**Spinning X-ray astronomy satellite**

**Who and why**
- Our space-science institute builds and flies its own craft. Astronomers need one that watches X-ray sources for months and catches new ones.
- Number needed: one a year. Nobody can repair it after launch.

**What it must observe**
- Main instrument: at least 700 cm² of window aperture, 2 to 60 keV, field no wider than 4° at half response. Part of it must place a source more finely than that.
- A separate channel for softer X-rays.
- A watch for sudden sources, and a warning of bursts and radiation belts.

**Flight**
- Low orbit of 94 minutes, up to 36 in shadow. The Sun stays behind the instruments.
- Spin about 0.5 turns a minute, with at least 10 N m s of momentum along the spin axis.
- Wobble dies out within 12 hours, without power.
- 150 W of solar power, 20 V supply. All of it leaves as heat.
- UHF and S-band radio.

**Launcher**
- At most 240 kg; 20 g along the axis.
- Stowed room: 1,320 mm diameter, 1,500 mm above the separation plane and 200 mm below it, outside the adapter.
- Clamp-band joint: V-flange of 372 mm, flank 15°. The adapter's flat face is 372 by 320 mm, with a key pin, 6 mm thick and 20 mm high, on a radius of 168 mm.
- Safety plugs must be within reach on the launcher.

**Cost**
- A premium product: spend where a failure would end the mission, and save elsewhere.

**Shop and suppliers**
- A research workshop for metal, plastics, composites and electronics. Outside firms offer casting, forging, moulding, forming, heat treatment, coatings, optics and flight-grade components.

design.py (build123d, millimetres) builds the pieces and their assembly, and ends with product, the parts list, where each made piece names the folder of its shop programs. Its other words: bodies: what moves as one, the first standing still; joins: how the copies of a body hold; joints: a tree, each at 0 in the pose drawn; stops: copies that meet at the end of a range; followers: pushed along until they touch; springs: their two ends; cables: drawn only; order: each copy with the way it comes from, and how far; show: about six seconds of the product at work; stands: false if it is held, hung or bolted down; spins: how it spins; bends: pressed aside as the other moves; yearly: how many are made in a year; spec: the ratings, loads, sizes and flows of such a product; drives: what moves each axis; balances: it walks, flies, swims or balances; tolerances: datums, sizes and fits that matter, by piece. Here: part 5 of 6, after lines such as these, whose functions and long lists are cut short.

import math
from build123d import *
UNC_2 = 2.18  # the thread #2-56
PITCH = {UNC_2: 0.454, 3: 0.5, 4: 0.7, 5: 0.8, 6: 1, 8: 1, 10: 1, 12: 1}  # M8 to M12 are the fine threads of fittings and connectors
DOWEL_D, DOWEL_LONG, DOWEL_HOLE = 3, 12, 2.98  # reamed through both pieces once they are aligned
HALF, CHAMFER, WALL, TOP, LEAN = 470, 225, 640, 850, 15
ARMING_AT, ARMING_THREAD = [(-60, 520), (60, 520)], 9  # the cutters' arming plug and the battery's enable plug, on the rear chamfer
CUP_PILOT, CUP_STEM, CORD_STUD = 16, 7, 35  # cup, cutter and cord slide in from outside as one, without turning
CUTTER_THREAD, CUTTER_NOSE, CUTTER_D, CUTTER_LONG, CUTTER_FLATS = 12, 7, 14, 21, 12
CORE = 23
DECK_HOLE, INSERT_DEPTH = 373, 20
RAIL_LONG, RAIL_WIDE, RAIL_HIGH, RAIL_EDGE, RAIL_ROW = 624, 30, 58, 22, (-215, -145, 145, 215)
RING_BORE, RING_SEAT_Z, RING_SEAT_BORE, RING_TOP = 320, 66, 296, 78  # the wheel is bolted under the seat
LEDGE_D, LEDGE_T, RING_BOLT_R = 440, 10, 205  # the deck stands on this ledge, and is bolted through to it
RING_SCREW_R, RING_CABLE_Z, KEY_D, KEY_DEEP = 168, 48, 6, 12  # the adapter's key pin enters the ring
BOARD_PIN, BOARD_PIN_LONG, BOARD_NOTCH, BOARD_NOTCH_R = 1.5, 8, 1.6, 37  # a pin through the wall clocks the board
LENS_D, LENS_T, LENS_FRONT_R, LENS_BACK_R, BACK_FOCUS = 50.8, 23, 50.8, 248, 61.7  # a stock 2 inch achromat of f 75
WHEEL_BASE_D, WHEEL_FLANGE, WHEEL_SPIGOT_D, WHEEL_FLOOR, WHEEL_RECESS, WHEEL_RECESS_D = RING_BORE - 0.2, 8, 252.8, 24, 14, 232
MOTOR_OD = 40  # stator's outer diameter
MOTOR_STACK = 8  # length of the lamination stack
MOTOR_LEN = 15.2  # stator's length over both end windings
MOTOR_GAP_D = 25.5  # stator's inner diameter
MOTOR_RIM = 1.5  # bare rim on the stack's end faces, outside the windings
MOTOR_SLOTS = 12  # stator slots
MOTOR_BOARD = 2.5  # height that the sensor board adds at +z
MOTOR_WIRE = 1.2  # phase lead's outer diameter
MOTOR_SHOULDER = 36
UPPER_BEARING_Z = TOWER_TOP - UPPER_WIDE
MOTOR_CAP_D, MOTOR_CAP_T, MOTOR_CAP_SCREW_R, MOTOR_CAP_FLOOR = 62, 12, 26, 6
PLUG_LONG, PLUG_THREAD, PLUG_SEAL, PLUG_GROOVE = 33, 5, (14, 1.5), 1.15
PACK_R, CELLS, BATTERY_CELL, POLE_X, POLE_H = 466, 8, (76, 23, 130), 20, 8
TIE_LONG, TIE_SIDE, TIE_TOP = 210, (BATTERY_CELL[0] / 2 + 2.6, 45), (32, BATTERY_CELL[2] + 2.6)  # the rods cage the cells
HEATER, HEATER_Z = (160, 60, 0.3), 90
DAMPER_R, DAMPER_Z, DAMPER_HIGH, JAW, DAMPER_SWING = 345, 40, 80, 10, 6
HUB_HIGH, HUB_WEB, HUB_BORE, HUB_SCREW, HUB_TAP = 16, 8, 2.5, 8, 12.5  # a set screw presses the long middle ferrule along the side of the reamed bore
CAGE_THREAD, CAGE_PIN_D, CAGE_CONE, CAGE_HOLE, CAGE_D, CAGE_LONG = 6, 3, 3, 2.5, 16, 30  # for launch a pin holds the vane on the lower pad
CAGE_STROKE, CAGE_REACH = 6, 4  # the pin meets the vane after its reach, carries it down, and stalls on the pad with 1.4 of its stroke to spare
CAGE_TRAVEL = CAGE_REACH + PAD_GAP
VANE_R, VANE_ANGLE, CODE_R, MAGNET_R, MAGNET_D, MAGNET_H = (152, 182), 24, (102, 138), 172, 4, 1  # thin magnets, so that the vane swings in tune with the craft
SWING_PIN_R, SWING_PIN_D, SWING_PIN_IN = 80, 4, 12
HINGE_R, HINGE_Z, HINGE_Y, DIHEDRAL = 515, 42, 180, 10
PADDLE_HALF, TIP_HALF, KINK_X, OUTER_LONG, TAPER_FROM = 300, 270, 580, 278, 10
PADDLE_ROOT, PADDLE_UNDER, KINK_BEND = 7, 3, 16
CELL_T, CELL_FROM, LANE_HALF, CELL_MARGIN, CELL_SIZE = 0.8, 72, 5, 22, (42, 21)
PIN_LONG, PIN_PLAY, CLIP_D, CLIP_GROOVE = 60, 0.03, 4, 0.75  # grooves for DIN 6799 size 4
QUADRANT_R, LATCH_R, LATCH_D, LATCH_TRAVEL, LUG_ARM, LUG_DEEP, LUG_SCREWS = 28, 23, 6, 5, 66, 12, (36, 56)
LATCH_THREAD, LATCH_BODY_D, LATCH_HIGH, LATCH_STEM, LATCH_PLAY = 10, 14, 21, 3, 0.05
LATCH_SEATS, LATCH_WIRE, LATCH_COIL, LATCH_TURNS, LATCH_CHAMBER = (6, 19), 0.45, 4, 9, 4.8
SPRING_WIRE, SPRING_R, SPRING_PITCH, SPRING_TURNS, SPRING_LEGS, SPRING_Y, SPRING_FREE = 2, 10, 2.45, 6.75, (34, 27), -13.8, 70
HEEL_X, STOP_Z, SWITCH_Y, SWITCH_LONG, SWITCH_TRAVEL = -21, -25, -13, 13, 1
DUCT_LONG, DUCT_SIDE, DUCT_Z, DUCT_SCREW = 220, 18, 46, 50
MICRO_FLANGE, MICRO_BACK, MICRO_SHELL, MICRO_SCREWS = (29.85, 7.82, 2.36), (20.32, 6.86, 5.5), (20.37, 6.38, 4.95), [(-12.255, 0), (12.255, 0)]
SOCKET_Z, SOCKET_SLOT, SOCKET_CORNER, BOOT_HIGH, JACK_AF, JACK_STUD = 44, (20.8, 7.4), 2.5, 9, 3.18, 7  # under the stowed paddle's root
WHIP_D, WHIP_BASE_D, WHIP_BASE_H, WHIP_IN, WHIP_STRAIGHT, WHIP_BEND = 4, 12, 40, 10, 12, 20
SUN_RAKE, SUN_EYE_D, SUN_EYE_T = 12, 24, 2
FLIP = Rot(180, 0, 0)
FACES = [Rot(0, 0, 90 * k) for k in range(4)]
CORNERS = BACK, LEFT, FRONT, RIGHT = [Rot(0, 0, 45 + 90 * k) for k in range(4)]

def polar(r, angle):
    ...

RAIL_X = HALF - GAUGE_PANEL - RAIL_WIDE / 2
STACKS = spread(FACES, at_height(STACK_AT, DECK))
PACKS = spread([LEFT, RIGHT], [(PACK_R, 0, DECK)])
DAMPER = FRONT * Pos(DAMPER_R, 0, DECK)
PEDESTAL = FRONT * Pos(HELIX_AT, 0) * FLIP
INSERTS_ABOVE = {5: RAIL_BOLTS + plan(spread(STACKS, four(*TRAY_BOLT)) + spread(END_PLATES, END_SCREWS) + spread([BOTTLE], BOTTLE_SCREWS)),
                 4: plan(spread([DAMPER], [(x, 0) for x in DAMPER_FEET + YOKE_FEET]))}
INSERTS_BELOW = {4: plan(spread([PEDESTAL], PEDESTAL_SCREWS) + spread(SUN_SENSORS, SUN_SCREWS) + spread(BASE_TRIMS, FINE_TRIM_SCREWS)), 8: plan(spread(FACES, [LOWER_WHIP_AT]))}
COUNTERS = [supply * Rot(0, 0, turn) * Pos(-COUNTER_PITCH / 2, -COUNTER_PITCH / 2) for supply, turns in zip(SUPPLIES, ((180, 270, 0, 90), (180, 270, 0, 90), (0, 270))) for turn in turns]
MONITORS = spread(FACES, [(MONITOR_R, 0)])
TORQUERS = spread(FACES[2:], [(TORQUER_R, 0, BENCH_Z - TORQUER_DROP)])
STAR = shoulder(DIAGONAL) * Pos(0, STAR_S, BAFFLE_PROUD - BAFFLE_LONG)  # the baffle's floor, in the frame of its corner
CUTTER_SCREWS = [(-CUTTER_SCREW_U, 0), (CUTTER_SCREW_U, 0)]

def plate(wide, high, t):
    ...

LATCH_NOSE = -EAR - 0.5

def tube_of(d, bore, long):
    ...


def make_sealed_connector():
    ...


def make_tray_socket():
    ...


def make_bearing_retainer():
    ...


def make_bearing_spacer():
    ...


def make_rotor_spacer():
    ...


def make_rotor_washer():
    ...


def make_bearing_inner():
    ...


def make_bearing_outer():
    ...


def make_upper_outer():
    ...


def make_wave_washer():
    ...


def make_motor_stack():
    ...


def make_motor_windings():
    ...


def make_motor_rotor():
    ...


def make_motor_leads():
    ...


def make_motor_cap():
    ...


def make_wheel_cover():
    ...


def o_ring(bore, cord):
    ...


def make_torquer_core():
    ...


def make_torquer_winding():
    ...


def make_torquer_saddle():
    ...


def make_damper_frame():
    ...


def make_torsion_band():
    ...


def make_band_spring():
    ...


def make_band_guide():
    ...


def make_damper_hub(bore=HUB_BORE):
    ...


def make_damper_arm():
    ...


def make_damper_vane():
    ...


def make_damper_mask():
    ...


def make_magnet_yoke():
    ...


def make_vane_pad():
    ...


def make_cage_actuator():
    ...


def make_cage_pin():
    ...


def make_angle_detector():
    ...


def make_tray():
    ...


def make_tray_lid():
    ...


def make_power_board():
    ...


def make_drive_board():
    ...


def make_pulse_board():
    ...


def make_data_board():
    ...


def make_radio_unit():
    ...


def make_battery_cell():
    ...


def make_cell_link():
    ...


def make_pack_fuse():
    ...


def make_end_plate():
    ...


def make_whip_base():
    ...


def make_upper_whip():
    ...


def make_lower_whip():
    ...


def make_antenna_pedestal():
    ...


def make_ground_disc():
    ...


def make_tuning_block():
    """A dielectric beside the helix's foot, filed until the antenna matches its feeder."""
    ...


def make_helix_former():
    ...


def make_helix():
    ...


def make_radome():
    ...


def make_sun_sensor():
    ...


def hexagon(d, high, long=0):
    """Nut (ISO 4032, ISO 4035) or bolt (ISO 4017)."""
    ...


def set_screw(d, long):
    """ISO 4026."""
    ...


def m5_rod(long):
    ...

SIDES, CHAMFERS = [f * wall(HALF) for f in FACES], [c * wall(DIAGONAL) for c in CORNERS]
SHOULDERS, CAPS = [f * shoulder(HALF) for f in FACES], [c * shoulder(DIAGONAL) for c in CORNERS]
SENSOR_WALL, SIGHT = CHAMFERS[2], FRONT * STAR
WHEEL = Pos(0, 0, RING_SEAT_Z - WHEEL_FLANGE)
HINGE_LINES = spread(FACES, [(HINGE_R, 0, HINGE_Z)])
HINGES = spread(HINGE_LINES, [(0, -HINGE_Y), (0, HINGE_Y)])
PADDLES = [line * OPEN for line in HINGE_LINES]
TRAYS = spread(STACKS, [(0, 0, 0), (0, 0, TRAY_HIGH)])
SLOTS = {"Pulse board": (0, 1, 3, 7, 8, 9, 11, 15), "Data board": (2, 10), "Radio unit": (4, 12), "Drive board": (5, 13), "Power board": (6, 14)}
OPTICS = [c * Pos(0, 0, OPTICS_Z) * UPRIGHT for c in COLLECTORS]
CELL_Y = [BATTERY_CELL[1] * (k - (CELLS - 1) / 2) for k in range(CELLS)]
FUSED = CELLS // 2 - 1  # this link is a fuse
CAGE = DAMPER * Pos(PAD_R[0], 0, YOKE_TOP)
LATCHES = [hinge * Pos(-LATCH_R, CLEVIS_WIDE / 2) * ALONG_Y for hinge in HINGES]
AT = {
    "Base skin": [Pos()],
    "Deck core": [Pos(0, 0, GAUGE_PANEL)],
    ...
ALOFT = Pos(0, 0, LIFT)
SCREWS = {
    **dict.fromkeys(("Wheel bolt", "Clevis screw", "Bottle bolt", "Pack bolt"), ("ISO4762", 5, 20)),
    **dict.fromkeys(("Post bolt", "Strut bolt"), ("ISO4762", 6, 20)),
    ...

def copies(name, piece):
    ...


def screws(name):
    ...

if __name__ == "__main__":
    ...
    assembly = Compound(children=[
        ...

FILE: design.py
        *copies("Upper bearing outer ring", make_upper_outer()),  # Upper bearing outer ring
        *copies("Bearing inner ring", make_bearing_inner()),  # Bearing inner ring
        *copies("Bearing outer ring", make_bearing_outer()),  # Bearing outer ring
        *copies("Bearing retainer", make_bearing_retainer()),  # Bearing retainer
        *screws("Retainer screw"),  # Retainer screw
        *copies("Wave washer", make_wave_washer()),  # Wave washer
        *copies("Bearing spacer", make_bearing_spacer()),  # Bearing spacer
        *copies("Rotor spacer", make_rotor_spacer()),  # Rotor spacer
        *copies("Motor stack", make_motor_stack()),  # Motor stack
        *copies("Motor windings", make_motor_windings()),  # Motor windings
        *copies("Motor leads", make_motor_leads()),  # Motor leads
        *copies("Motor rotor", make_motor_rotor()),  # Motor rotor
        *copies("Rotor washer", make_rotor_washer()),  # Rotor washer
        *screws("Rotor screw"),  # Rotor screw
        *copies("Motor cap", make_motor_cap()),  # Motor cap
        *copies("Cap seal", o_ring(37.7, 1.5)),  # Cap seal
        *screws("Cap screw"),  # Cap screw
        *copies("Wheel connector", make_sealed_connector()),  # Wheel connector
        *copies("Cover seal", o_ring(249.7, 2)),  # Cover seal
        *copies("Wheel cover", make_wheel_cover()),  # Wheel cover
        *screws("Cover screw"),  # Cover screw
        *screws("Wheel bolt"),  # Wheel bolt
        *copies("Torquer core", make_torquer_core()),  # Torquer core
        *copies("Torquer winding", make_torquer_winding()),  # Torquer winding
        *copies("Torquer saddle", make_torquer_saddle()),  # Torquer saddle
        *screws("Saddle screw"),  # Saddle screw
        *copies("Damper frame", make_damper_frame()),  # Damper frame
        *copies("Band guide", make_band_guide()),  # Band guide
        *copies("Torsion band", make_torsion_band()),  # Torsion band
        *copies("Band spring", make_band_spring()),  # Band spring
        *copies("Damper hub", make_damper_hub()),  # Damper hub
        *copies("Hub screw", set_screw(3, HUB_SCREW)),  # Hub screw
        *copies("Damper arm", make_damper_arm()),  # Damper arm
        *copies("Damper vane", make_damper_vane()),  # Damper vane
        *copies("Damper mask", make_damper_mask()),  # Damper mask
        *copies("Magnet yoke", make_magnet_yoke()),  # Magnet yoke
        *copies("Angle detector", make_angle_detector()),  # Angle detector
        *copies("Magnet", tube_of(MAGNET_D, 0, MAGNET_H)),  # Magnet
        *copies("Vane pad", make_vane_pad()),  # Vane pad
        *copies("Cage actuator", make_cage_actuator()),  # Cage actuator
        *copies("Cage pin", make_cage_pin()),  # Cage pin
        *screws("Damper screw"),  # Damper screw
        *copies("Swing pin", tube_of(SWING_PIN_D, 0, 55)),  # Swing pin
        *copies("Sun sensor", make_sun_sensor()),  # Sun sensor
        *copies("Sun sensor glass", tube_of(SUN_EYE_D, 0, SUN_EYE_T)),  # Sun sensor glass
        *screws("Sun sensor screw"),  # Sun sensor screw
        *copies("Tray", make_tray()),  # Tray
        *copies("Tray socket", make_tray_socket()),  # Tray socket
        *screws("Socket screw"),  # Socket screw
        *copies("Pulse board", make_pulse_board()),  # Pulse board
        *copies("Data board", make_data_board()),  # Data board
        *copies("Radio unit", make_radio_unit()),  # Radio unit
        *copies("Drive board", make_drive_board()),  # Drive board
        *copies("Power board", make_power_board()),  # Power board
        *screws("Board screw"),  # Board screw
        *copies("Tray lid", make_tray_lid()),  # Tray lid
        *screws("Stack bolt"),  # Stack bolt
        *copies("Battery cell", make_battery_cell()),  # Battery cell
        *copies("Cell link", make_cell_link()),  # Cell link
        *copies("Pack fuse", make_pack_fuse()),  # Pack fuse
        *copies("Thermistor", tube_of(6, 0, 3)),  # Thermistor
        *copies("Pack heater", plate(*HEATER)),  # Pack heater
        *copies("End plate", make_end_plate()),  # End plate
        *copies("Tie rod", m5_rod(TIE_LONG)),  # Tie rod
        *copies("Tie nut", hexagon(5, 4.7)),  # Tie nut
        *screws("Pack bolt"),  # Pack bolt
        *copies("Whip base", make_whip_base()),  # Whip base
        *copies("White whip base", make_whip_base()),  # White whip base
        *copies("Whip contact", tube_of(3.2, 0, WHIP_BASE_H - WHIP_IN + 9)),  # Whip contact
        *copies("Whip nut", hexagon(8, 4)),  # Whip nut
        *copies("Upper whip", make_upper_whip()),  # Upper whip
        *copies("Lower whip", make_lower_whip()),  # Lower whip
        *copies("Antenna pedestal", make_antenna_pedestal()),  # Antenna pedestal
        *copies("Ground disc", make_ground_disc()),  # Ground disc
        *copies("Tuning block", make_tuning_block()),  # Tuning block
        *screws("Tuning screw"),  # Tuning screw
        *screws("Pedestal screw"),  # Pedestal screw
        *copies("Helix former", make_helix_former()),  # Helix former
        *copies("Helix", make_helix()),  # Helix
        *copies("Radome", make_radome()),  # Radome
    ])


# ---- The product


def each(*names):
    return [f"{name}-{k + 1}" for name in names for k in range(len(AT[name]))]


def share(k, n, *names):
    """The k-th of n equal shares of these pieces' copies."""
    return [copy for name in names for copy in each(name)[k * len(AT[name]) // n:(k + 1) * len(AT[name]) // n]]


def place_of(copy):
    name, _, number = copy.rpartition("-")
    return AT[name][int(number) - 1]


def point(place, *local):
    return [round(v, 3) for v in (ALOFT * place * Pos(*local or (0, 0, 0))).position]


def way_of(place, way):
    return [round(v, 5) + 0 for v in (place * Pos(*way)).position - place.position]


def put(names, way=(0, 0, 1), travel=40):
    """Steps that bring copies in from a side of their own; those that come the same way go in together."""
    steps = {}
    for copy in each(names) if isinstance(names, str) else names:
        steps.setdefault(tuple(way_of(place_of(copy), way)), []).append(copy)
    return [{"put": group, "from": list(side), "travel": travel} for side, group in steps.items()]


def drive_in(names):
    """Screws come in along their axes, by a little more than their length."""
    names = each(names) if isinstance(names, str) else names
    return put(names, travel=SCREWS[names[0].rpartition("-")[0]][2] + 2)


def first(*names):
    return [{"put": list(names)}]


def aside(group, steps):
    return [{"group": group, "steps": steps}]


def bring(group, place, way=(0, 0, 1), travel=60):
    return [{"put": ["@" + group], "from": way_of(place, way), "travel": travel}]


def joined(children, parents, how="glue"):
    children, parents = (each(names) if isinstance(names, str) else names for names in (children, parents))
    return [[child, parents[k * len(parents) // len(children)], how] for k, child in enumerate(children)]


def made(material, finish, *names, **more):
    return {name: {"folder": name.lower().replace(" ", "_"), "material": material, "finish": finish, **more} for name in names}


def bought(what, material, finish, grams, *names, **more):
    return {name: {"bought": what, "material": material, "finish": finish, "grams": grams, **more} for name in names}


def thread(male, d, start, end):
    return {"male": male, "d": d, "pitch": PITCH[d], "from": list(start), "to": list(end)}


BELOW = (0, 0, -1)
SHEET, BAR, STAINLESS = "aluminium 5052-H32", "aluminium 6061-T6", "stainless steel 304"
INSERT_THREADS = [thread(False, d, (*p, CORE), (*p, CORE - INSERT_DEPTH)) for d, points in INSERTS_ABOVE.items() for p in points] + [
    thread(False, d, (*p, 0), (*p, INSERT_DEPTH / 2)) for d, points in INSERTS_BELOW.items() for p in points]
WHIP_THREADS = [thread(True, 8, (0, 0, -1.6), (0, 0, -9))]
MOTOR = "frameless torque motor 40 x 8, bore 17, 0.1 N m, Hall sensors"
CELL = "sealed xenon gas scintillation cell 120 x 105: brazed alumina rings, two woven meshes, beryllium dome 0.1 thick, exit window of synthetic fused silica that passes 160 nm, getter; baked, pumped out in a vacuum chamber, filled and pinched off"
CAGE_UNIT = f"latching linear actuator, 20 V 4 W, stroke {CAGE_STROKE}, 40 N held wherever it stalls, nose M6, with its coned pin"
CUTTER_UNIT = "pyrotechnic cord cutter with the seat for the cord's ball end, bore 5.5, two bridgewires, 1 A 1 W no-fire, with its keyed push-pull plug"
MONITOR_CELL = "sealed xenon proportional counter 88 x 88 x 20: welded titanium case, brazed beryllium window 0.1 thick, five resistive wires on ceramic feed-throughs, getter; baked, filled and pinched off"
SUN_UNIT = "two-axis digital sun sensor, 5 V, with its two plugs"
PLUG_THREADS = [thread(True, 12, (0, 0, 0), (0, 0, -PLUG_THREAD))]
PIECES = {
    **made(BAR, "polished aluminium", "Base skin", "Closure disc"),  # they face the Sun: polished and clear anodised, absorptance 0.35, emissivity 0.8
    **made(SHEET, "#43352f paint", "Side panel", "Sill"),
    **made(SHEET, "#19171c paint", "Chamfer panel", "Service panel", "Sensor panel", "Star baffle", "Tip plate", "Tip bracket"),
    **made(SHEET, "#1b2538 paint", "Shoulder panel"),
    **made(SHEET, "#a4a5a9 paint", "Corner cap", "Monitor cap", "Sensor cap", "Corner patch"),
    **made(SHEET, "#8a4a35 paint", "Paddle frame", "Paddle rib"),
    **made(SHEET, "#3d5878 paint", "Cell skin", "Back skin"),
    **made(SHEET, "white paint", "Edge tab", "Cutter plate"),
    **made(SHEET, "polished aluminium", "Magnetometer lid"),
    **made(SHEET, "silver", "Narrow strip", "Middle strip", "Wide strip"),  # second-surface mirrors: silver under clear PTFE, emissivity 0.8
    **made(SHEET, "#2a3446 paint", "Low chamfer strip", "Tall chamfer strip", "Short chamfer strip", "Narrow foot strip", "Wide foot strip", "Shoulder strip"),
    **made(SHEET, "aluminium", "Thrust tube", "Top deck", "Star bracket", "End plate", "Wheel cover", "Mirror comb", "Aperture stop", "Slat", "Slat comb"),
    **made(BAR, "aluminium", "Deck skin", "Launcher ring", "Clamp ring", "Top ring", "Root rail", "Post", "Instrument deck", "Strut", "Harness block", "Cord anchor", "Magnetometer can",
           "Counter housing", "Counter cap", "Counter jacket", "Gas counter body", "Window grid", "Collector tube", "Collector collar", "Monitor hood", "Belt monitor housing",
           "Wheel base", "Motor cap", "Bearing retainer", "Torquer saddle", "Damper frame", "Hold down beam"),
    **made(BAR, "black anodised", "Tray", "Tray lid", "Star sensor body", "Hold down cup"),
    **made(BAR, "gold anodised", "Paddle rest", "Hood catch", "Wire guide"),
    **made(BAR, "white paint", "Corner foot", "Antenna pedestal", "Edge button"),
    **made(BAR, "#c4c5c9 paint", "Cap pin"),
    **made("aluminium 7075-T6", "black anodised", "Clevis", "Lug"),
    **made("PA6", "white plastic", "Wall bush", "Deck bush", "Tube bush", "Lead bush", "Tube seat", "Vane pad", "Tuning block"),
    **made("acetal (POM)", "black plastic", "Spring arbor"),
    **made("phenolic laminate", "white paint", "Radome"),
    **made("phenolic laminate", "brown plastic", "Helix former"),
    **made("phenolic laminate", "black paint", "Whip base", threads=WHIP_THREADS),
    **made("phenolic laminate", "white paint", "White whip base", threads=WHIP_THREADS, folder="whip_base"),
    **made(STAINLESS, "stainless steel", "Modulation grid", "Coded mask", "Slat mask", "Star reticle", "Focus shim", "Gas pipe", "Rotor washer"),
    **made("stainless steel 303", "stainless steel", "Wheel shaft", "Bearing spacer", "Rotor spacer", "Flywheel"),
    **made("stainless steel 303", "stainless steel", "Latch body", threads=[thread(True, LATCH_THREAD, (0, 0, -1.6), (0, 0, LATCH_NOSE))]),
    **made("stainless steel 420", "stainless steel", "Hinge pin", "Latch pin"),
    **made("stainless spring steel 301", "stainless steel", "Hinge spring", "Upper whip", "Lower whip"),
    **made("mild steel S235", "nickel", "Torquer core", "Magnet yoke"),
    **made("brass C260", "brass", "Collimator tube", "Damper arm", "Damper mask", "Ground disc"),
    **made("brass C360", "brass", "Damper hub", "Band guide", "Balance weight"),
    **made("brass C360", "black paint", "Tip weight", "Trim weight"),
    **made("copper", "copper", "Damper vane", "Cell link", "Helix"),
    **made("FR4", "green", "Power board", "Drive board", "Pulse board", "Data board", "Divider board"),
    **bought(f"aluminium honeycomb core 5056, 98 kg/m3, {CORE} thick, with potted inserts and sleeves", "aluminium honeycomb", "aluminium", 2100, "Deck core", threads=INSERT_THREADS),
    **bought("aluminium honeycomb core 5056, 9.5 thick", "aluminium honeycomb", "aluminium", 220, "Paddle core"),
    **bought("silicon solar cell strings under cover glass, 101 W/m2, 28 V 14.8 W", "silicon", "#14151d plastic", 190, "Inner cells"),
    **bought("silicon solar cell strings under cover glass, 101 W/m2, 28 V 12.3 W", "silicon", "#14151d plastic", 170, "Outer cells"),
    **bought(CUTTER_UNIT, "stainless steel", "stainless steel", 24, "Cord cutter", threads=[thread(True, CUTTER_THREAD, (0, 0, 0), (0, 0, -CUTTER_NOSE))]),
    **bought(CUTTER_UNIT, "stainless steel", "stainless steel", 4, "Cutter plug"),
    **bought("silicone buffer 16 x 32, 25 N/mm, with an M5 insert", "silicone", "white silicone", 9, "Snubber", threads=[thread(False, 5, (0, 0, 0), (0, 0, 11))]),
    **bought("multilayer insulation of aluminised film, cut to its pattern, edges bound with tape", "polyimide", "gold", 220, "Top blanket"),
    **bought("pyrotechnic despin cable cutter, two cartridges", "aluminium", "gold", 140, "Belt cutter", threads=[thread(False, 4, (*p, 0), (*p, 9)) for p in CUTTER_SCREWS]),
    **bought("slit sun sensor, 5 V", "aluminium", "gold", 15, "Slit sun sensor"),
    **bought(SUN_UNIT, "aluminium", "aluminium", 158, "Sun sensor"),
    **bought(SUN_UNIT, "glass", "black plastic", 2, "Sun sensor glass"),
    **bought("three-axis fluxgate magnetometer with its own excitation and demodulators, 5 V 10 mA, three outputs of 0.5 to 4.5 V for 60 uT each way", "ceramic", "white plastic", 150, "Fluxgate"),
    **bought("spherical plain bearing 6 x 14 x 8, wide inner ring 16, PTFE-lined", "stainless steel", "stainless steel", 9, "Hinge bush"),
    **bought("compression spring, wire 0.45, outside 4.45, free length 18, 0.65 N/mm", "stainless spring steel", "stainless steel", 0.15, "Latch spring"),
    **bought("compression spring, wire 0.5, outside 4.3, free length 11.5, 2.2 N/mm", "stainless spring steel", "stainless steel", 0.1, "Band spring"),
    **bought("wave spring 85 x 76 x 0.9, three waves, free height 11.5, 29 N/mm", "stainless spring steel", "stainless steel", 8, "Tube spring"),
    **bought("knurled thumb screw DIN 464 M3 x 20", "stainless steel", "stainless steel", 4.3, "Latch knob", threads=[thread(True, LATCH_STEM, (0, 0, 0), (0, 0, -20))]),
    **bought(f"swage stud M5 x {CORD_STUD} with hexagon socket, on 2 mm wire rope", "stainless steel", "stainless steel", 4, "Cord stud", threads=[thread(True, 5, (0, 0, 0), (0, 0, -CORD_STUD))]),
    **bought("hermetic limit switch M5, 28 V 1 A", "stainless steel", "stainless steel", 3.6, "Paddle switch", threads=[thread(True, 5, (0, 0, 0), (0, 0, -8))]),
    **bought("hermetic limit switch M5, 28 V 1 A", "stainless steel", "stainless steel", 0.4, "Switch plunger"),
    **bought("hermetic separation switch M8x1, two poles, travel 5, changes over at 1, 28 V 1 A", "stainless steel", "black", 8, "Separation switch", threads=[thread(True, 8, (0, 0, 0), (0, 0, -9))]),
    **bought("push-pull connector, body M12x1, keyed, 8 poles 5 A, with its plug", "brass", "nickel", 28, "Counter connector", "Belt monitor connector", "Monitor connector", threads=PLUG_THREADS),
    **bought("push-pull connector, body M12x1, keyed, 8 poles 5 A, with its angled plug", "brass", "nickel", 30, "Star connector", threads=PLUG_THREADS),
    **bought("hermetic push-pull connector, body M12x1, grooved flange, keyed, 8 poles 5 A, with its plug", "brass", "nickel", 32, "Gas counter connector", threads=PLUG_THREADS),
    **bought("hermetic push-pull connector, body M12x1, grooved flange, keyed, 3 poles 13 A and 5 poles 2 A, with its plug", "brass", "nickel", 32, "Wheel connector", threads=PLUG_THREADS),
    **bought("Micro-D socket MIL-DTL-83513, 25 poles 3 A, pre-wired", "aluminium", "gold", 4, "Paddle socket"),
    **bought("Micro-D plug MIL-DTL-83513, 25 poles 3 A, with an angled boot", "aluminium", "gold", 6, "Paddle plug"),
    **bought("Micro-D jack post #2-56", "stainless steel", "stainless steel", 0.4, "Paddle socket screw",
             threads=[thread(True, UNC_2, (0, 0, 0), (0, 0, -JACK_STUD)), thread(False, UNC_2, (0, 0, MICRO_SHELL[2]), (0, 0, MICRO_SHELL[2] - 4))]),
    **bought("Micro-D jack screw #2-56", "stainless steel", "stainless steel", 0.3, "Jack screw", threads=[thread(True, UNC_2, (0, 0, 0), (0, 0, -5.5))]),
    **bought("bulkhead socket M12x1, 4 poles 16 A, with its bridging plug", "brass", "red", 26, "Arming socket", threads=[thread(True, 12, (0, 0, 0), (0, 0, -ARMING_THREAD))]),
    **bought("coaxial feed-through 3.2 x 39: a sprung pin at one end, a push-on joint at the other", "brass", "gold", 2, "Whip contact"),
    **bought("D-sub socket, shell B, 44 poles 5 A, with its plug and boot", "brass", "gold", 45, "Tray socket"),
    **bought("potted high-voltage converter, 12 V 1 W, with a trim input, four outputs each of 7 kV and 2 kV", "aluminium", "aluminium", 240, "Grid supply"),
    **bought("umbilical socket M12x1, 4 A", "brass", "black", 12, "Umbilical socket", threads=PLUG_THREADS),
    **bought("photomultiplier, 3 inch, face of synthetic fused silica, 160 to 650 nm, with flying leads and magnetic shield", "glass", "black", 320, "Photomultiplier"),
    **bought("silicone tube 76 x 85, 30 long", "silicone", "grey rubber", 40, "Tube sleeve"),
    **bought("low-outgassing silicone ring 76 x 68 x 1, slit to vent", "silicone", "grey rubber", 1, "Optical pad"),
    **bought(CELL, "glass", "clear", 150, "Quartz window"),
    **bought(CELL, "ceramic", "white", 150, "Gap ring"),
    **bought(CELL, "stainless steel", "stainless steel", 7, "Cell grid"),
    **bought(CELL, "ceramic", "white", 570, "Drift ring"),
    **bought(CELL, "stainless steel", "grey", 110, "Beryllium dome"),
    **bought("grazing-incidence X-ray mirror, curved float glass 93 x 150 x 1, gold-coated, 1 nm rough", "glass", "gold", 35, "Mirror"),
    **bought(MONITOR_CELL, "titanium", "grey", 95, "Monitor case"),
    **bought(MONITOR_CELL, "beryllium", "grey", 8, "Window foil"),
    **bought(MONITOR_CELL, "ceramic", "white", 28, "Monitor anode"),
    **bought(MONITOR_CELL, "copper", "copper", 0.8, "Fill tube"),
    **bought("potted 2 kV bias supply with a trim input and two preamplifiers, 12 V, with sockets for the counter's feed-throughs", "epoxy", "black plastic", 30, "Monitor amplifier"),
    **bought("miniature latch valve, 20 V 2 W, with a 4 mm stub", "stainless steel", "stainless steel", 25, "Vent valve"),
    **bought("stainless honeycomb, 8 mm cells, 128 deep", "stainless steel", "stainless steel", 420, "Collimator core"),
    **bought("X-ray window, 0.001 polypropylene on a mesh, in its stainless frame", "stainless steel", "grey", 18, "Window film"),
    **bought("ceramic anode frame with five resistive wires, potted 2 kV bias supply with a trim input, and a preamplifier for each end, 12 V", "ceramic", "white", 45, "Anode frame"),
    **bought("counter gas bottle 0.6 l with regulator and 20 V latch valve", "stainless steel", "stainless steel", 1900, "Gas bottle"),
    **bought("canned sodium iodide scintillator with photomultiplier and its supply, 12 V", "aluminium", "aluminium", 230, "Scintillator"),
    **bought(f"achromatic doublet {LENS_D} mm, f 75 mm, {LENS_T} thick, back focus {BACK_FOCUS}", "glass", "clear", 135, "Star lens"),
    **bought("potted photomultiplier module 46 x 50, 5 V", "glass", "black", 130, "Star tube"),
    **bought(MOTOR, "laminated silicon steel", "steel", 29.5, "Motor stack"),
    **bought(MOTOR, "copper, potted", "copper", 30, "Motor windings"),
    **bought(MOTOR, "steel ring with neodymium magnets", "nickel", 22.4, "Motor rotor"),
    **bought(MOTOR, "copper wire in ptfe, glass-epoxy board", "green", 1.5, "Motor leads"),
    **bought("four-channel slotted optical reader with one analogue output, 5 V", "plastic", "black plastic", 14, "Angle detector"),
    **bought("wave spring washer for bearing 6003, 34.6 x 29 x 0.4, 60 N", "spring steel", "bright steel", 0.9, "Wave washer", flexible=True),
    **bought("potted copper winding, 20 V 1 W", "copper", "copper", 1100, "Torquer winding"),
    **bought("potted copper air coil, 20 V 2 W", "copper", "copper", 1500, "Spin coil"),
    **bought("torsion band 0.5 x 0.08, platinum-nickel, with three ground ferrules", "nickel", "nickel", 1, "Torsion band", flexible=True),
    **bought(CAGE_UNIT, "stainless steel", "stainless steel", 40, "Cage actuator", threads=[thread(True, CAGE_THREAD, (0, 0, 0), (0, 0, -JAW))]),
    **bought(CAGE_UNIT, "stainless steel", "stainless steel", 1.5, "Cage pin"),
    **bought("sealed nickel-cadmium cell, 1.25 V 15 Ah, insulated case, solder posts", "stainless steel", "stainless steel", 720, "Battery cell"),
    **bought("strip fuse 15 A 32 V", "copper", "white", 4, "Pack fuse"),
    **bought("thermistor 10 k", "ceramic", "black", 0.3, "Thermistor"),
    **bought("polyimide foil heater 160 x 60, 20 V 8 W, with thermostat and thermal fuse", "polyimide", "#b5651d plastic", 6, "Pack heater"),
    **bought("UHF and S-band transponder module, 12 V 5 W", "aluminium", "gold", 750, "Radio unit"),
    **bought("deep-groove ball bearing 6203 C3, 17 x 40 x 12, vacuum grease", "bearing steel", "bright steel", 20, "Upper bearing inner ring"),
    **bought("deep-groove ball bearing 6203 C3, 17 x 40 x 12, vacuum grease", "bearing steel", "bright steel", 45, "Upper bearing outer ring"),
    **bought("deep-groove ball bearing 6003 C3, 17 x 35 x 10, vacuum grease", "bearing steel", "bright steel", 13, "Bearing inner ring"),
    **bought("deep-groove ball bearing 6003 C3, 17 x 35 x 10, vacuum grease", "bearing steel", "bright steel", 26, "Bearing outer ring"),
    **{name: {"bought": what} for name, what in (
        ("Peg", "ISO2338 6x35"), ("Swing pin", "ISO2338 4x55"), ("Pin clip", "DIN6799 4"),
        ("Cap seal", "ORING 37.7x1.5"), ("Cover seal", "ORING 249.7x2"), ("Cell cushion", "ORING 116x2"), ("Magnet", f"MAGNET {MAGNET_D}x{MAGNET_H}"),
        ("Hub screw", f"ISO4026 M3x{HUB_SCREW}"), ("Balance screw", "ISO4026 M4x8"), ("Connector seal", "ORING 14x1.5"),
        ("Collimator pin", "ISO2338 4x8"), ("Reticle pin", "ISO2338 2x10"), ("Board pin", f"ISO2338 {BOARD_PIN}x{BOARD_PIN_LONG}"), ("Star dowel", f"ISO2338 {DOWEL_D}x{DOWEL_LONG}"))},
    **{name: {"bought": what, "finish": "stainless steel"} for name, what in (  # unplated, for vacuum
        ("Stop screw", "ISO4017 M5x16"), ("Stop nut", "ISO4035 M5"), ("Tie nut", "ISO4032 M5"), ("Tie rod", f"ROD M5x{TIE_LONG}"), ("Whip nut", "ISO4035 M8x1"),
        ("Cord nut", "ISO4032 M5"), ("Arming nut", "ISO4035 M12x1"))},
    **{name: {"bought": what, "material": SHEET, "finish": "aluminium"} for name, what in (("Strip rivet", "RIVET 2.5x2"), ("Foot strip rivet", "RIVET 2.5x2"), ("Shoulder rivet", "RIVET 2.5x2"), ("Panel rivet", "RIVET 4x1.5"))},
    **{name: {"bought": f"{standard} M{d}x{long}", "finish": "stainless steel"} for name, (standard, d, long) in SCREWS.items()},
}

CHAMFER_PANELS = ["Service panel-1", "Chamfer panel-1", "Sensor panel-1", "Chamfer panel-2"]
CAP_PANELS = ["Corner cap-1", "Monitor cap-1", "Sensor cap-1", "Monitor cap-2"]
MONITOR_PARTS = ("Monitor case", "Monitor anode", "Window foil", "Fill tube")
SIDE_STRIPS, CHAMFER_STRIPS = ("Narrow strip", "Middle strip", "Wide strip"), ("Low chamfer strip", "Tall chamfer strip", "Short chamfer strip")
CELL_PARTS = ("Quartz window", "Gap ring", "Cell grid", "Drift ring", "Beryllium dome")
TIP_PARTS = [["Tip plate-1"], ["Tip bracket-1", "Tip weight-1", *share(0, 2, "Tip bolt")], ["Tip plate-2"],
             ["Tip bracket-2", "Magnetometer can-1", "Lead bush-9", "Fluxgate-1", "Magnetometer lid-1", *share(1, 2, "Tip bolt")]]


def pack_links(n):
    links = share(n, 2, "Cell link")
    return links[:FUSED] + share(n, 2, "Pack fuse") + links[FUSED:]


BODIES = {
    "craft": ["Base skin-1"],
    "wheel": each("Wheel shaft", "Flywheel", "Flywheel screw", "Balance screw", "Upper bearing inner ring", "Bearing inner ring", "Bearing spacer", "Rotor spacer", "Motor rotor", "Rotor washer", "Rotor screw"),
    "pendulum": each("Damper hub", "Hub screw", "Damper arm", "Damper vane", "Damper mask"),
    "cage pin": each("Cage pin"),
    **{f"paddle {k + 1}": share(k, 4, "Paddle frame", "Paddle core", "Cell skin", "Back skin", "Inner cells", "Outer cells", "Edge tab", "Edge button", "Paddle rib", "Cord anchor", "Cord stud", "Cord nut", "Tip screw",
                                "Lug", "Lug screw", "Hinge bush", "Peg") + TIP_PARTS[k] for k in range(4)},
    **{f"latch pin {k + 1}": share(k, len(LATCHES), "Latch pin", "Latch knob") for k in range(len(LATCHES))},
    **{f"plunger {k + 1}": share(k, 4, "Switch plunger") for k in range(4)},
}

JOINS = [
    *joined(each("Base skin", "Deck skin"), "Deck core"), *joined("Spin coil", "Thrust tube"), *joined("Swing pin", "Deck core"),
    *joined(each("Base skin", "Deck core", "Thrust tube"), "Launcher ring"), *joined("Clamp ring", "Deck skin"), *joined("Top ring", "Thrust tube"), *joined("Top blanket", "Top deck"),
    *(join for name in SIDE_STRIPS for join in joined(name, "Side panel")),
    *joined("Corner patch", "Shoulder panel"), *joined("Slit sun sensor", "Sensor panel"),
    *(join for skin in ("Cell skin", "Back skin") for layer in ("Paddle frame", "Paddle core") for join in joined(skin, layer)),
    *joined("Inner cells", "Cell skin"), *joined("Outer cells", "Cell skin"), *joined("Edge tab", "Paddle frame"),
    *joined("Edge button", "Cell skin"), *joined("Paddle rib", "Back skin"), *joined("Cord anchor", "Paddle rib"),
    *joined(each("Fluxgate", "Magnetometer lid"), "Magnetometer can"), *joined("Hinge bush", "Lug", "press"), *joined("Peg", "Lug", "press"),
    *joined("Tube sleeve", "Photomultiplier"), *joined("Optical pad", "Photomultiplier"), *joined("Board pin", "Counter housing"), *joined("Collimator pin", each("Counter jacket")[8:]),
    *joined("Collimator tube", "Counter jacket"), *joined("Collimator core", "Collimator tube"),
    *(join for name in ("Anode frame", "Window film", "Vent valve") for join in joined(name, each("Gas counter body")[:2])), *joined("Monitor amplifier", "Monitor case"),
    *joined("Mirror comb", "Collector tube"), *joined("Mirror comb", "Aperture stop"),
    *(join for k in range(2) for join in joined("Mirror", each("Mirror comb")[k::2]) + joined("Slat", each("Slat comb")[k::2])), *joined("Slat comb", each("Monitor hood")[1::2]),
    *joined("Window grid", each("Collector tube", "Monitor hood"), "weld"), *joined("Collector collar", "Collector tube", "weld"),  # TIG fillets
    *joined("Gas pipe", "Gas bottle"), *joined("Gas pipe", each("Gas counter body")[:2]), *joined("Scintillator", "Belt monitor housing"),
    *joined(each("Star lens", "Star tube"), "Star sensor body"), *joined("Star reticle", "Star tube"), *joined("Reticle pin", "Star sensor body"),
    *joined("Star dowel", "Star bracket", "press"), *joined("Star dowel", each("Star sensor body", "Instrument deck"), "press"),
    *joined("Wall bush", "Root rail"), *joined("Deck bush", "Deck core"), *joined("Tube bush", "Thrust tube"), *joined("Modulation grid", each("Collimator core")[8:]),
    *joined("Lead bush", ["Deck core-1"] * 4 + ["Closure disc-1"] * 2 + ["Sensor panel-1"] * 2 + ["Magnetometer can-1"]),
    *joined("Motor stack", "Wheel base"), *joined("Motor rotor", "Wheel shaft"), *joined(each("Upper bearing inner ring", "Bearing inner ring"), "Wheel shaft", "press"),
    *joined("Torquer winding", "Torquer core"), *joined("Torquer saddle", "Torquer core"), *joined(each("Magnet", "Vane pad", "Angle detector"), "Magnet yoke"),
    *joined("Band guide", "Damper frame"), ["Torsion band-1", "Band guide-1", "glue"],
    *joined("Upper whip", each("Whip base")[:4]), *joined("Lower whip", each("Whip base", "White whip base")[4:]), *joined("Whip contact", each("Whip base", "White whip base")),
    *joined("Latch knob", "Latch pin"), *joined("Thermistor", [cell for k in range(2) for cell in share(k, 2, "Battery cell")[FUSED:FUSED + 2]]),
    *joined("Pack heater", each("Battery cell")[FUSED::CELLS]),
    *(join for name in ("Damper hub", "Damper vane", "Damper mask") for join in joined("Damper arm", name, "solder")),
    *([link, f"Battery cell-{CELLS * n + k + side}", "solder"] for n in range(2) for k, link in enumerate(pack_links(n)) for side in (1, 2)),
    *joined(each("Helix former", "Radome"), "Ground disc"), *joined("Helix", "Helix former"),
]

TRAVEL = 90 - DIHEDRAL

JOINTS = [
    {"name": "wheel", "type": "hinge", "on": "craft", "moves": "wheel", "at": point(WHEEL, 0, 0, UPPER_BEARING_Z), "axis": [0, 0, 1]},
    {"name": "damper", "type": "hinge", "on": "craft", "moves": "pendulum", "at": point(DAMPER, 0, 0, DAMPER_Z), "axis": [0, 0, 1], "range": [-DAMPER_SWING, DAMPER_SWING], "flexes": "Torsion band-1"},
    {"name": "cage", "type": "slide", "on": "craft", "moves": "cage pin", "at": point(CAGE), "axis": [0, 0, -1], "range": [0, CAGE_TRAVEL]},  # over its last 0.6 the band lets the vane nod with it
    *({"name": f"latch {k + 1}", "type": "slide", "on": "craft", "moves": f"latch pin {k + 1}", "at": point(place), "axis": way_of(place, (0, 0, 1)), "range": [0, LATCH_TRAVEL]}
      for k, place in enumerate(AT["Latch pin"])),
    *({"name": f"switch {k + 1}", "type": "slide", "on": "craft", "moves": f"plunger {k + 1}", "at": point(place), "axis": way_of(place, (0, 0, 1)), "range": [0, SWITCH_TRAVEL]}
      for k, place in enumerate(AT["Switch plunger"])),
    *({"name": f"paddle {k + 1}", "type": "hinge", "on": "craft", "moves": f"paddle {k + 1}", "at": point(line), "axis": way_of(line, (0, -1, 0)), "range": [0, TRAVEL],
       "after": {f"latch {2 * k + n}": LATCH_TRAVEL for n in (1, 2)}, "holds_by": [f"Latch pin-{2 * k + 2}", f"Lug-{2 * k + 2}"]} for k, line in enumerate(HINGE_LINES)),
]
STOPS = [
    *({"joint": f"paddle {k + 1}", "at": 0, "between": [f"Lug-{2 * k + 1}", f"Stop screw-{2 * k + 1}"]} for k in range(4)),
    *({"joint": f"paddle {k + 1}", "at": TRAVEL, "between": [f"Cord anchor-{k + 1}", f"Hold down cup-{k + 1}"]} for k in range(4)),
    {"joint": "cage", "at": CAGE_REACH, "between": ["Cage pin-1", "Damper vane-1"]},
    *({"joint": f"latch {k + 1}", "at": at, "between": [f"{name}-{k + 1}", f"Latch body-{k + 1}"]} for k in range(len(LATCHES)) for at, name in ((0, "Latch knob"), (LATCH_TRAVEL, "Latch pin"))),
    *({"joint": "damper", "at": s * DAMPER_SWING, "between": [f"Damper arm-{k + 1}", f"Swing pin-{k + 1}"]} for k, s in enumerate((-1, 1))),
]
SPRINGS = [{"copy": f"Hinge spring-{k + 1}", "from": ["craft", point(hinge, -SPRING_LEGS[0], SPRING_Y, -SPRING_R)],
            "to": [f"paddle {k // 2 + 1}", point(hinge, -SPRING_R, SPRING_Y + SPRING_PITCH * SPRING_TURNS, -SPRING_LEGS[1])]} for k, hinge in enumerate(HINGES)] + [
    {"copy": f"Latch spring-{k + 1}", "from": ["craft", point(latch, 0, 0, LATCH_SEATS[1])], "to": [f"latch pin {k + 1}", point(latch, 0, 0, LATCH_SEATS[0])]} for k, latch in enumerate(LATCHES)]


def wheel_steps():
    return [*first("Wheel base-1"), *put(each("Upper bearing outer ring", "Upper bearing inner ring")), *put("Bearing retainer"), *drive_in("Retainer screw"),
            *put("Wheel shaft", travel=90), *put("Bearing spacer", BELOW, 100), *put("Wave washer", BELOW, 70),
            *put(each("Bearing outer ring", "Bearing inner ring"), BELOW, 60), *put("Rotor spacer", BELOW, 60), *put(each("Motor stack", "Motor windings", "Motor leads"), travel=50), *put("Motor rotor", travel=50),
            *put("Rotor washer", BELOW), *drive_in("Rotor screw"),
            *aside("motor cap", [*first("Motor cap-1"), *put("Cap seal"), *put(each("Connector seal")[-1:]), *put("Wheel connector")]), *bring("motor cap", WHEEL, BELOW, 30), *drive_in("Cap screw"),
            *put("Flywheel", travel=50), *drive_in("Flywheel screw"), *put("Balance screw", travel=10), *put("Cover seal", travel=120), *put("Wheel cover", BELOW, 130), *drive_in("Cover screw")]


def stack_steps(k):
    steps = []
    for n in (2 * k, 2 * k + 1):
        card = next(f"{name}-{slots.index(n) + 1}" for name, slots in SLOTS.items() if n in slots)
        steps += put([f"Tray-{n + 1}"]) if steps else first(f"Tray-{n + 1}")
        steps += [*put([card], travel=60), *drive_in(share(n, len(TRAYS), "Board screw")), *put([f"Tray socket-{n + 1}"], travel=8), *drive_in(share(n, len(TRAYS), "Socket screw"))]
    return steps + put([f"Tray lid-{k + 1}"])


def latch_steps(k):
    return [*first(f"Latch body-{k + 1}"), *put([f"Latch spring-{k + 1}"], BELOW), *put([f"Latch pin-{k + 1}"], BELOW, 50), *put([f"Latch knob-{k + 1}"], travel=22)]


def pack_steps(k):
    plates, cells = share(k, 2, "End plate"), share(k, 2, "Battery cell")
    return [*first(plates[0]), *(step for cell in cells[::-1] for step in put([cell], travel=140)), *put(plates[1:], (0, 1, 0)), *put(share(k, 2, "Tie rod"), travel=TIE_LONG),
            *put(share(k, 2, "Tie nut"), travel=12), *put(pack_links(k) + share(k, 2, "Thermistor", "Pack heater"))]


def damper_steps():
    """The arms are soldered square to the bore in a jig. The set screw is tightened from the side, with the pendulum held at mid-swing."""
    pendulum = [*first("Damper hub-1"), *put("Damper arm"), *put("Damper vane", BELOW), *put("Damper mask")]
    return [*first("Damper frame-1"), *aside("pendulum", pendulum), *bring("pendulum", DAMPER, (1, 0, 0)), *put("Band guide", BELOW), *put("Band spring"), *put("Torsion band", travel=90), *put("Hub screw", travel=10)]


def bench_steps():
    steps = [*first("Instrument deck-1"), *put("Strut"), *drive_in("Strut bolt")]
    for k, place in enumerate(TORQUERS):
        saddles = share(k, 2, "Torquer saddle")
        steps += aside(f"torquer {k + 1}", [*first(f"Torquer core-{k + 1}"), *put(share(k, 2, "Torquer winding"), travel=420), *put(saddles[:1], (0, -1, 0)), *put(saddles[1:], (0, 1, 0))])
        steps += bring(f"torquer {k + 1}", place, BELOW)
    camera = [*first("Star sensor body-1"), *put("Star connector"), *put("Star tube", travel=140), *put("Star reticle", travel=90), *put("Reticle pin", travel=12), *put("Focus shim"), *put("Star lens"),
              *put("Star bracket", way_of(STAR, (0, 0, 1)), 60), *put(each("Star dowel")[:2], travel=14), *put("Star baffle"), *drive_in("Star screw")]
    return steps + [*drive_in("Saddle screw"), *aside("star sensor", camera), *bring("star sensor", FRONT, BELOW, 120), *drive_in("Bracket bolt"), *put(each("Star dowel")[2:], travel=16)]


def counter_steps(k):
    """Each counter is built and calibrated on the bench. The board is threaded onto the seated tube's leads and soldered from below; then the cap closes it."""
    def own(*names):
        return share(k, len(COUNTERS), *names)

    steps = [*first(*own("Counter housing")), *put(own("Board pin"), travel=10), *put(own("Tube spring"), travel=80), *put(own("Tube seat"), travel=70),
             *aside(f"phototube {k + 1}", [*first(*own("Photomultiplier")), *put(own("Tube sleeve")), *put(own("Optical pad"))]), *bring(f"phototube {k + 1}", COUNTERS[k], travel=130),
             *put(own(*CELL_PARTS)), *put(own("Cell cushion")), *put(own("Counter jacket"), travel=120), *drive_in(own("Jacket screw")), *put(own("Divider board"), BELOW, 20),
             *aside(f"counter cap {k + 1}", [*first(*own("Counter cap")), *put(own("Counter connector"), travel=10)]), *bring(f"counter cap {k + 1}", COUNTERS[k], BELOW, 20),
             *drive_in(own("Counter cap screw")), *put(own("Collimator tube"))]
    if k < 8:
        return steps + put(own("Collimator core"), travel=140)
    grids = share(k - 8, 2, "Modulation grid")
    collimator = [*first(*own("Collimator tube")), *put(own("Collimator core"), travel=140), *put(grids[:1], BELOW), *put(grids[1:])]
    return [*steps[:-1], *aside(f"collimator {k + 1}", collimator), *bring(f"collimator {k + 1}", COUNTERS[k]), *put(share(k - 8, 2, "Collimator pin"), travel=10)]


def gas_counter(k):
    """A collector's counter is wired before its window is bonded, and is flushed after."""
    return aside(f"gas counter {k + 1}", [*first(f"Gas counter body-{k + 1}"), *put([f"Connector seal-{k + 1}"]), *put([f"Gas counter connector-{k + 1}"], travel=10),
                                          *put([f"Anode frame-{k + 1}"]), *put([f"Window film-{k + 1}"]), *put([f"Vent valve-{k + 1}"], travel=10)])


def monitor_steps(k):
    """The amplifier is wired to the connector's lead beside the body, and goes in with the sealed cell."""
    cell = [{"put": share(k, 4, *MONITOR_PARTS)}, *put([f"Monitor amplifier-{k + 1}"], BELOW)]
    return [*first(f"Gas counter body-{k + 3}"), *put([f"Monitor connector-{k + 1}"], travel=10), *aside(f"monitor cell {k + 1}", cell), *bring(f"monitor cell {k + 1}", Pos())]


def hood_steps(k):
    steps, combs = [*first(f"Monitor hood-{k + 1}"), *put([f"Window grid-{k + 3}"], BELOW)], share(k // 2, 2, "Slat comb")
    slats = [*first(combs[0]), *put(share(k // 2, 2, "Slat"), (-1, 0, 0)), *put(combs[1:])]
    return steps + aside(f"slats {k + 1}", slats) + bring(f"slats {k + 1}", Pos(), travel=90) if k % 2 else steps


def collector_steps(k):
    combs = share(k, 2, "Mirror comb")
    optics = [*first(combs[0]), {"put": share(k, 2, "Mirror"), "from": way_of(OPTICS[k], (0, 0, 1)), "travel": 40}, *put(combs[1:])]
    return [*first(f"Collector tube-{k + 1}"), *put([f"Collector collar-{k + 1}"], travel=290), *put([f"Window grid-{k + 1}"], BELOW),
            *aside(f"mirrors {k + 1}", optics), *bring(f"mirrors {k + 1}", Pos(), travel=180), *put([f"Aperture stop-{k + 1}"])]


def top_steps():
    steps = first("Top deck-1")
    for k in range(len(MONITORS)):
        steps += aside(f"hood {k + 1}", hood_steps(k)) + bring(f"hood {k + 1}", Pos(), BELOW)
        steps += aside(f"monitor {k + 1}", monitor_steps(k)) + bring(f"monitor {k + 1}", Pos(), BELOW)
    return steps + [*put(each("Coded mask", "Slat mask")), *drive_in("Monitor screw"), *put(each("Whip base")[:4]), *put("Whip nut", travel=12), *put(each("Whip contact")[:4], travel=50)]


def panel_steps():
    steps = []
    for k, cap in enumerate(CAPS):
        parts = [*first(CAP_PANELS[k]), *put(share(k, 4, "Cap pin")), *drive_in(share(k, 4, "Cap pin screw"))]
        if k % 2:
            parts += [*put(share(k // 2, 2, "Belt monitor housing"), BELOW, 50), *drive_in(share(k // 2, 2, "Belt monitor screw")),
                      *put(share(k // 2, 2, "Belt monitor connector")), *put(share(k // 2, 2, "Scintillator"), travel=80)]
        steps += aside(f"cap {k + 1}", parts) + bring(f"cap {k + 1}", cap, travel=110)
    for k in range(4):
        parts = [*first(f"Shoulder panel-{k + 1}"), *put(share(k, 4, "Shoulder strip", "Snubber")), *put(share(k, 4, "Shoulder rivet"), travel=6),
                 *put(share(k, 4, "Hold down beam"), BELOW), *drive_in(share(k, 4, "Snubber screw"))]
        steps += aside(f"shoulder {k + 1}", parts) + bring(f"shoulder {k + 1}", SHOULDERS[k])
    steps += drive_in("Shoulder screw")
    for k in range(4):
        steps += aside(f"side {k + 1}", [*first(f"Side panel-{k + 1}"), *put(share(k, 4, *SIDE_STRIPS, "Paddle rest")), *drive_in(share(k, 4, "Rest screw"))]) + bring(f"side {k + 1}", SIDES[k])
        parts = [*first(CHAMFER_PANELS[k]), *put(share(k, 4, *CHAMFER_STRIPS)), *put(share(k, 4, "Strip rivet"), travel=6)]
        if CHAMFER_PANELS[k] == "Service panel-1":
            parts += [*put("Arming socket"), *put("Arming nut", travel=12)]
        if CHAMFERS[k] is SENSOR_WALL:
            parts += [*put(each("Narrow foot strip", "Wide foot strip")), *put(each("Foot strip rivet", "Panel rivet"), travel=6)]
            parts += [*put(each("Lead bush")[6:8]), *put(each("Hood catch", "Wire guide", "Slit sun sensor", "Cutter plate")), *drive_in("Catch screw"), *put("Belt cutter"), *drive_in("Cutter screw")]
        steps += aside(f"chamfer {k + 1}", parts) + bring(f"chamfer {k + 1}", CHAMFERS[k])
    return steps + [*drive_in("Side screw"), *drive_in("Chamfer screw"), *drive_in("Row screw"), *put("Corner patch")]


def outside_steps():
    """What is wired through the walls goes on while the trays can still be reached."""
    return [*put("Sill"), *put("Harness block"), *drive_in("Block screw"), *put("Paddle socket"), *put("Paddle socket screw", travel=10),
            *put("Clevis", (1, 0, 0)), *drive_in("Clevis screw"), *put("Stop nut"), *put("Stop screw"), *put(each("Paddle switch", "Switch plunger")),
            *put(each("Whip base", "White whip base")[4:]), *put(each("Whip contact")[4:], travel=50), {"put": each("Sun sensor", "Sun sensor glass", "Antenna pedestal"), "from": list(BELOW), "travel": 40}, *drive_in("Sun sensor screw"),
            *aside("ground disc", [*first("Ground disc-1"), *put("Tuning block"), *drive_in("Tuning screw")]), *bring("ground disc", PEDESTAL), *drive_in("Pedestal screw"), *put("Helix former"), *put("Helix", travel=90), *put("Radome", travel=110),
            *aside("wheel", wheel_steps()), *bring("wheel", WHEEL, BELOW, 240), *drive_in("Wheel bolt"),
            *put("Closure disc", BELOW), *drive_in("Closure screw"), *put(each("Separation switch", "Umbilical socket") + each("Lead bush")[4:6])]


def hold_down_steps(k):
    """The cutter is screwed into the cup on the bench. The firing lead's slack is drawn out through the beam, and is plugged on outside."""
    return [*first(f"Hold down cup-{k + 1}"), *put(share(k, 4, "Cord cutter", "Cutter plug"), travel=10)]


def paddle_steps(k):
    def own(*names):
        return share(k, 4, *names)

    steps = [*first(f"Cell skin-{k + 1}"), *put(own("Paddle frame")), *put(own("Paddle core"), way_of(Rot(0, -LEAN / 2, 0), (0, 0, 1))), *put(own("Back skin")), *put(own("Inner cells", "Outer cells"), BELOW),
             *put(own("Edge tab", "Edge button", "Paddle rib")), *put(own("Cord anchor")), *put(own("Cord stud")), *put(own("Cord nut")), *put(TIP_PARTS[k][:1], BELOW), *drive_in(own("Tip screw"))]
    if k % 2:
        steps += [*put(TIP_PARTS[k][1:2]), *drive_in(TIP_PARTS[k][-2:]), *(step for copy in TIP_PARTS[k][2:-2] for step in put([copy], travel=100))]
    return steps + [*put(own("Lug"), BELOW, 60), *drive_in(own("Lug screw")), *put(own("Hinge bush"), travel=16), *put(own("Peg"), travel=16)]


ORDER = [
    *first("Base skin-1"), *put("Launcher ring"), *put("Deck core", travel=90), *put("Deck skin", travel=70), *put("Clamp ring", travel=70), *drive_in("Ring bolt"), *put("Deck bush"), *put(each("Lead bush")[:4]),
    *put("Thrust tube", travel=60), *put("Spin coil", travel=320), *put("Top ring"), *drive_in("Tube screw"), *put("Tube bush"),
    *put("Root rail"), *drive_in("Rail bolt"), *put("Wall bush", travel=34),
    {"put": each("Post"), "from": [0, 0, 1], "travel": 80}, *put("Corner foot"), *drive_in("Foot bolt"), *drive_in("Rear bolt"), *drive_in("Tongue screw"),
    *(step for k, stack in enumerate(STACKS) for step in aside(f"stack {k + 1}", stack_steps(k)) + bring(f"stack {k + 1}", stack, travel=120)), *drive_in("Stack bolt"),
    *(step for k, pack in enumerate(PACKS) for step in aside(f"pack {k + 1}", pack_steps(k)) + bring(f"pack {k + 1}", pack, travel=150)), *drive_in("Pack bolt"),
    *aside("damper", damper_steps()), *bring("damper", DAMPER, travel=120),
    *aside("yoke", [*first("Magnet yoke-1"), *put(each("Vane pad")[1:], (-1, 0, 0)), *put("Magnet", (-1, 0, 0)), *put(each("Vane pad")[:1], (-1, 0, 0))]), *bring("yoke", DAMPER, (1, 0, 0), 130),
    *drive_in("Damper screw"), *put("Swing pin", travel=60), *put(each("Cage actuator", "Cage pin"), travel=16),
    {"put": each("Angle detector"), "path": [way_of(DAMPER, (-40, 0, 0)), [0, 0, 120]]},
    *put("Gas bottle", travel=140), *drive_in("Bottle bolt"), *put("Balance weight", travel=20), *drive_in("Weight bolt"),
    *aside("instrument deck", bench_steps()), *bring("instrument deck", Pos(), travel=180), *drive_in("Post bolt"), *drive_in("Deck bolt"),
    *(step for k, place in enumerate(COUNTERS) for step in aside(f"counter {k + 1}", counter_steps(k)) + bring(f"counter {k + 1}", place, travel=175)),
    *drive_in("Counter screw"), *put("Grid supply", travel=250), *drive_in("Supply screw"),
    *(step for k in range(2) for step in aside(f"collector {k + 1}", collector_steps(k)) + bring(f"collector {k + 1}", Pos(), travel=720)), *drive_in("Collar screw"),
    *(step for k, s in enumerate((-1, 1)) for step in gas_counter(k) + [{"put": [f"@gas counter {k + 1}"], "path": [[0, 0, -3], way_of(BACK, (0, s * 480, 0))]}]),
    *put("Collector screw", travel=450), *put("Gas pipe", (1, 0, 0)),
    *aside("top deck", top_steps()), *bring("top deck", Pos(), travel=190), *drive_in("Top screw"), *outside_steps(), *panel_steps(),
    *(step for k, line in enumerate(HINGE_LINES) for step in aside(f"paddle {k + 1}", paddle_steps(k)) + bring(f"paddle {k + 1}", line, (1, 0, 0), 80)),
    *({"put": share(k, 4, "Hinge spring", "Spring arbor"), "path": [way_of(face, (2.5, 0, 0)), [0, 0, 60]]} for k, face in enumerate(FACES)),
    *put("Hinge pin", travel=PIN_LONG), *put("Pin clip", (-1, 0, 0), 12), *put("Paddle plug", travel=8), *put("Jack screw", travel=8),
    *(step for k, latch in enumerate(LATCHES) for step in aside(f"latch {k + 1}", latch_steps(k)) + bring(f"latch {k + 1}", latch, travel=14)),
    *put("Top blanket", travel=50), *put(each("Upper whip", "Lower whip"), travel=14), *put("Trim weight"), *drive_in("Trim screw"),
    *(step for k, side in enumerate(SHOULDERS) for step in aside(f"hold-down {k + 1}", hold_down_steps(k)) + bring(f"hold-down {k + 1}", side)), *drive_in("Cup screw"),
]



def placed(frame, *points):
    return [(frame * Pos(*p)).position for p in points]


def rounded(body, corners, d):
    """Points and directions along straight runs that are joined by bends."""
    ways = [(b - a).normalized() for a, b in zip(corners, corners[1:])]
    stations = [(corners[0], ways[0])]
    for corner, u, v in zip(corners[1:], ways, ways[1:]):
        reach = max(1, CABLE_BEND * d * math.tan(math.radians(u.get_angle(v)) / 2))
        stations += [(corner - u * reach, u), (corner + v * reach, v)]
    return [[body, point(Pos(p)), [round(c, 4) + 0 for c in way]] for p, way in [*stations, (corners[-1], ways[-1])]]


def cable(d, corners, finish="white plastic", before=()):
    return {"d": d, "finish": finish, "through": [*before, *rounded("craft", corners, d)]}


def service_loop(connector, deep, turns, d=1.5):
    """From a connector's solder cups to what lies so deep behind its flange, coiled: long enough to be joined outside."""
    frame, bend = connector * FLIP, CABLE_BEND * d
    low, high, steps, last = PLUG_THREAD + bend, deep - bend, 4 * turns, 45 + 360 * turns
    flat = [(bend, 0, 0), *(((1 + math.sqrt(2)) * bend, angle, angle + 90) for angle in range(45, last + 1, 90)), (bend, last + 45, last + 225)]  # radius, bearing, heading
    coil = [((*polar(r, angle), low + (high - low) * k / (steps + 2)), (*polar(1, heading), 0)) for k, (r, angle, heading) in enumerate(flat)]
    stations = [((0, 0, PLUG_THREAD), (0, 0, 1)), *coil, ((0, 0, deep), (0, 0, 1))]
    return {"d": d, "finish": "white plastic", "through": [["craft", point(frame, *at), way_of(frame, way)] for at, way in stations]}


def plug(copy, out):
    """From a connector's tip, straight on."""
    return placed(place_of(copy), (0, 0, PLUG_LONG), (0, 0, PLUG_LONG + out))


def tray_leg(n):
    return plug(f"Tray socket-{n + 1}", 18 if n % 2 else 30)


def loom(d, leg, other, level=None, **more):
    """From the end of leg up or down to its level, round the thrust tube, and down the other leg."""
    last, drop = leg[-1], other[-1]
    z = level or last.Z
    start, end = (math.degrees(math.atan2(p.Y, p.X)) for p in (last, drop))
    turn = (end - start + 180) % 360 - 180
    count = math.ceil(abs(turn) / 32)
    ring = [Vector(*polar(LOOM_R, start + turn * k / count), z) for k in range(1, count)]
    return cable(d, [*leg, *[Vector(last.X, last.Y, z)] * bool(level), *ring, *[Vector(drop.X, drop.Y, z)] * (abs(drop.Z - z) > 1), *other[::-1]], **more)


def to_tray(d, leg, n, level=None, **more):
    return loom(d, leg, tray_leg(n), level, **more)


def pole_leg(pack, k, z):
    return placed(PACKS[pack], (-POLE_X, CELL_Y[k], BATTERY_CELL[2] + POLE_H), (-POLE_X, CELL_Y[k], z))


def motor_leads():
    """From the connector's contacts to the three phases and to the Hall sensors' board."""
    motor, r, floor = place_of("Motor leads-1"), (MOTOR_OD / 2 - MOTOR_RIM + MOTOR_GAP_D / 2 + 1.3) / 2, MOTOR_SHOULDER - WHEEL_RECESS + MOTOR_CAP_T - PLUG_THREAD
    phases = [cable(MOTOR_WIRE, placed(motor * Rot(0, 0, 180 + (k + 0.5) * 360 / MOTOR_SLOTS), (3, 0, floor), (3, 0, floor - 5), (r - MOTOR_WIRE / 2, 0, floor - 5))) for k in (-1, 0, 1)]
    return phases + [cable(1.5, placed(motor, (3, 0, floor), (3, 0, floor - 7), (r, 0, floor - 7), (r, 0, (MOTOR_LEN + MOTOR_STACK) / 2 + MOTOR_BOARD)))]


def through_ring(face, lead, y=0):
    """From under the wheel, out through a hole in the launcher ring."""
    return lead + placed(face, (RING_BORE / 2 - 30, y, RING_CABLE_Z), (LEDGE_D / 2, y, RING_CABLE_Z))


def into_wall(face, y, z=0):
    """From the paddle's socket through the harness block and the root rail."""
    return placed(face, (HALF + DUCT_SIDE - MICRO_BACK[2], y, SOCKET_Z + z), (RAIL_X - RAIL_WIDE / 2 - 13, y, SOCKET_Z + z))


def into_plug(k, y):
    """Up into the paddle's plug."""
    return placed(FACES[k], (BOOT_X, y, HINGE_Z - 16), (BOOT_X, y, SOCKET_Z - MICRO_BACK[1] / 2))


def over_hinge(d, k, y, along):
    """A slack loop, from the paddle to its plug."""
    return cable(d, placed(FACES[k], (HINGE_R, y, HINGE_Z - 16)) + into_plug(k, y), "#8fb0cf plastic", rounded(f"paddle {k + 1}", along, d))


def paddle_lead(k, y, lead, n, level):
    """From the outer panel along the lane between the cells."""
    under = PADDLE_UNDER - 1.7
    return [over_hinge(3, k, y, lead + placed(PADDLES[k], (KINK_X + 0.2, y, under), (CELL_FROM, y, under), (34, y, -2))), to_tray(3, into_wall(FACES[k], y, -1.5), n, level)]


def inner_lead(k, s, n, level):
    """From the root of an inner module."""
    under = PADDLE_UNDER - CELL_T - 0.75
    along = placed(PADDLES[k], (CELL_FROM + 4, 14 * s, under), (CELL_FROM - 14, 14 * s, under), (30, 6 * s, -1))
    return [over_hinge(1.5, k, 5 * s, along), to_tray(1.5, into_wall(FACES[k], 3 * s, 1.5), n, level)]
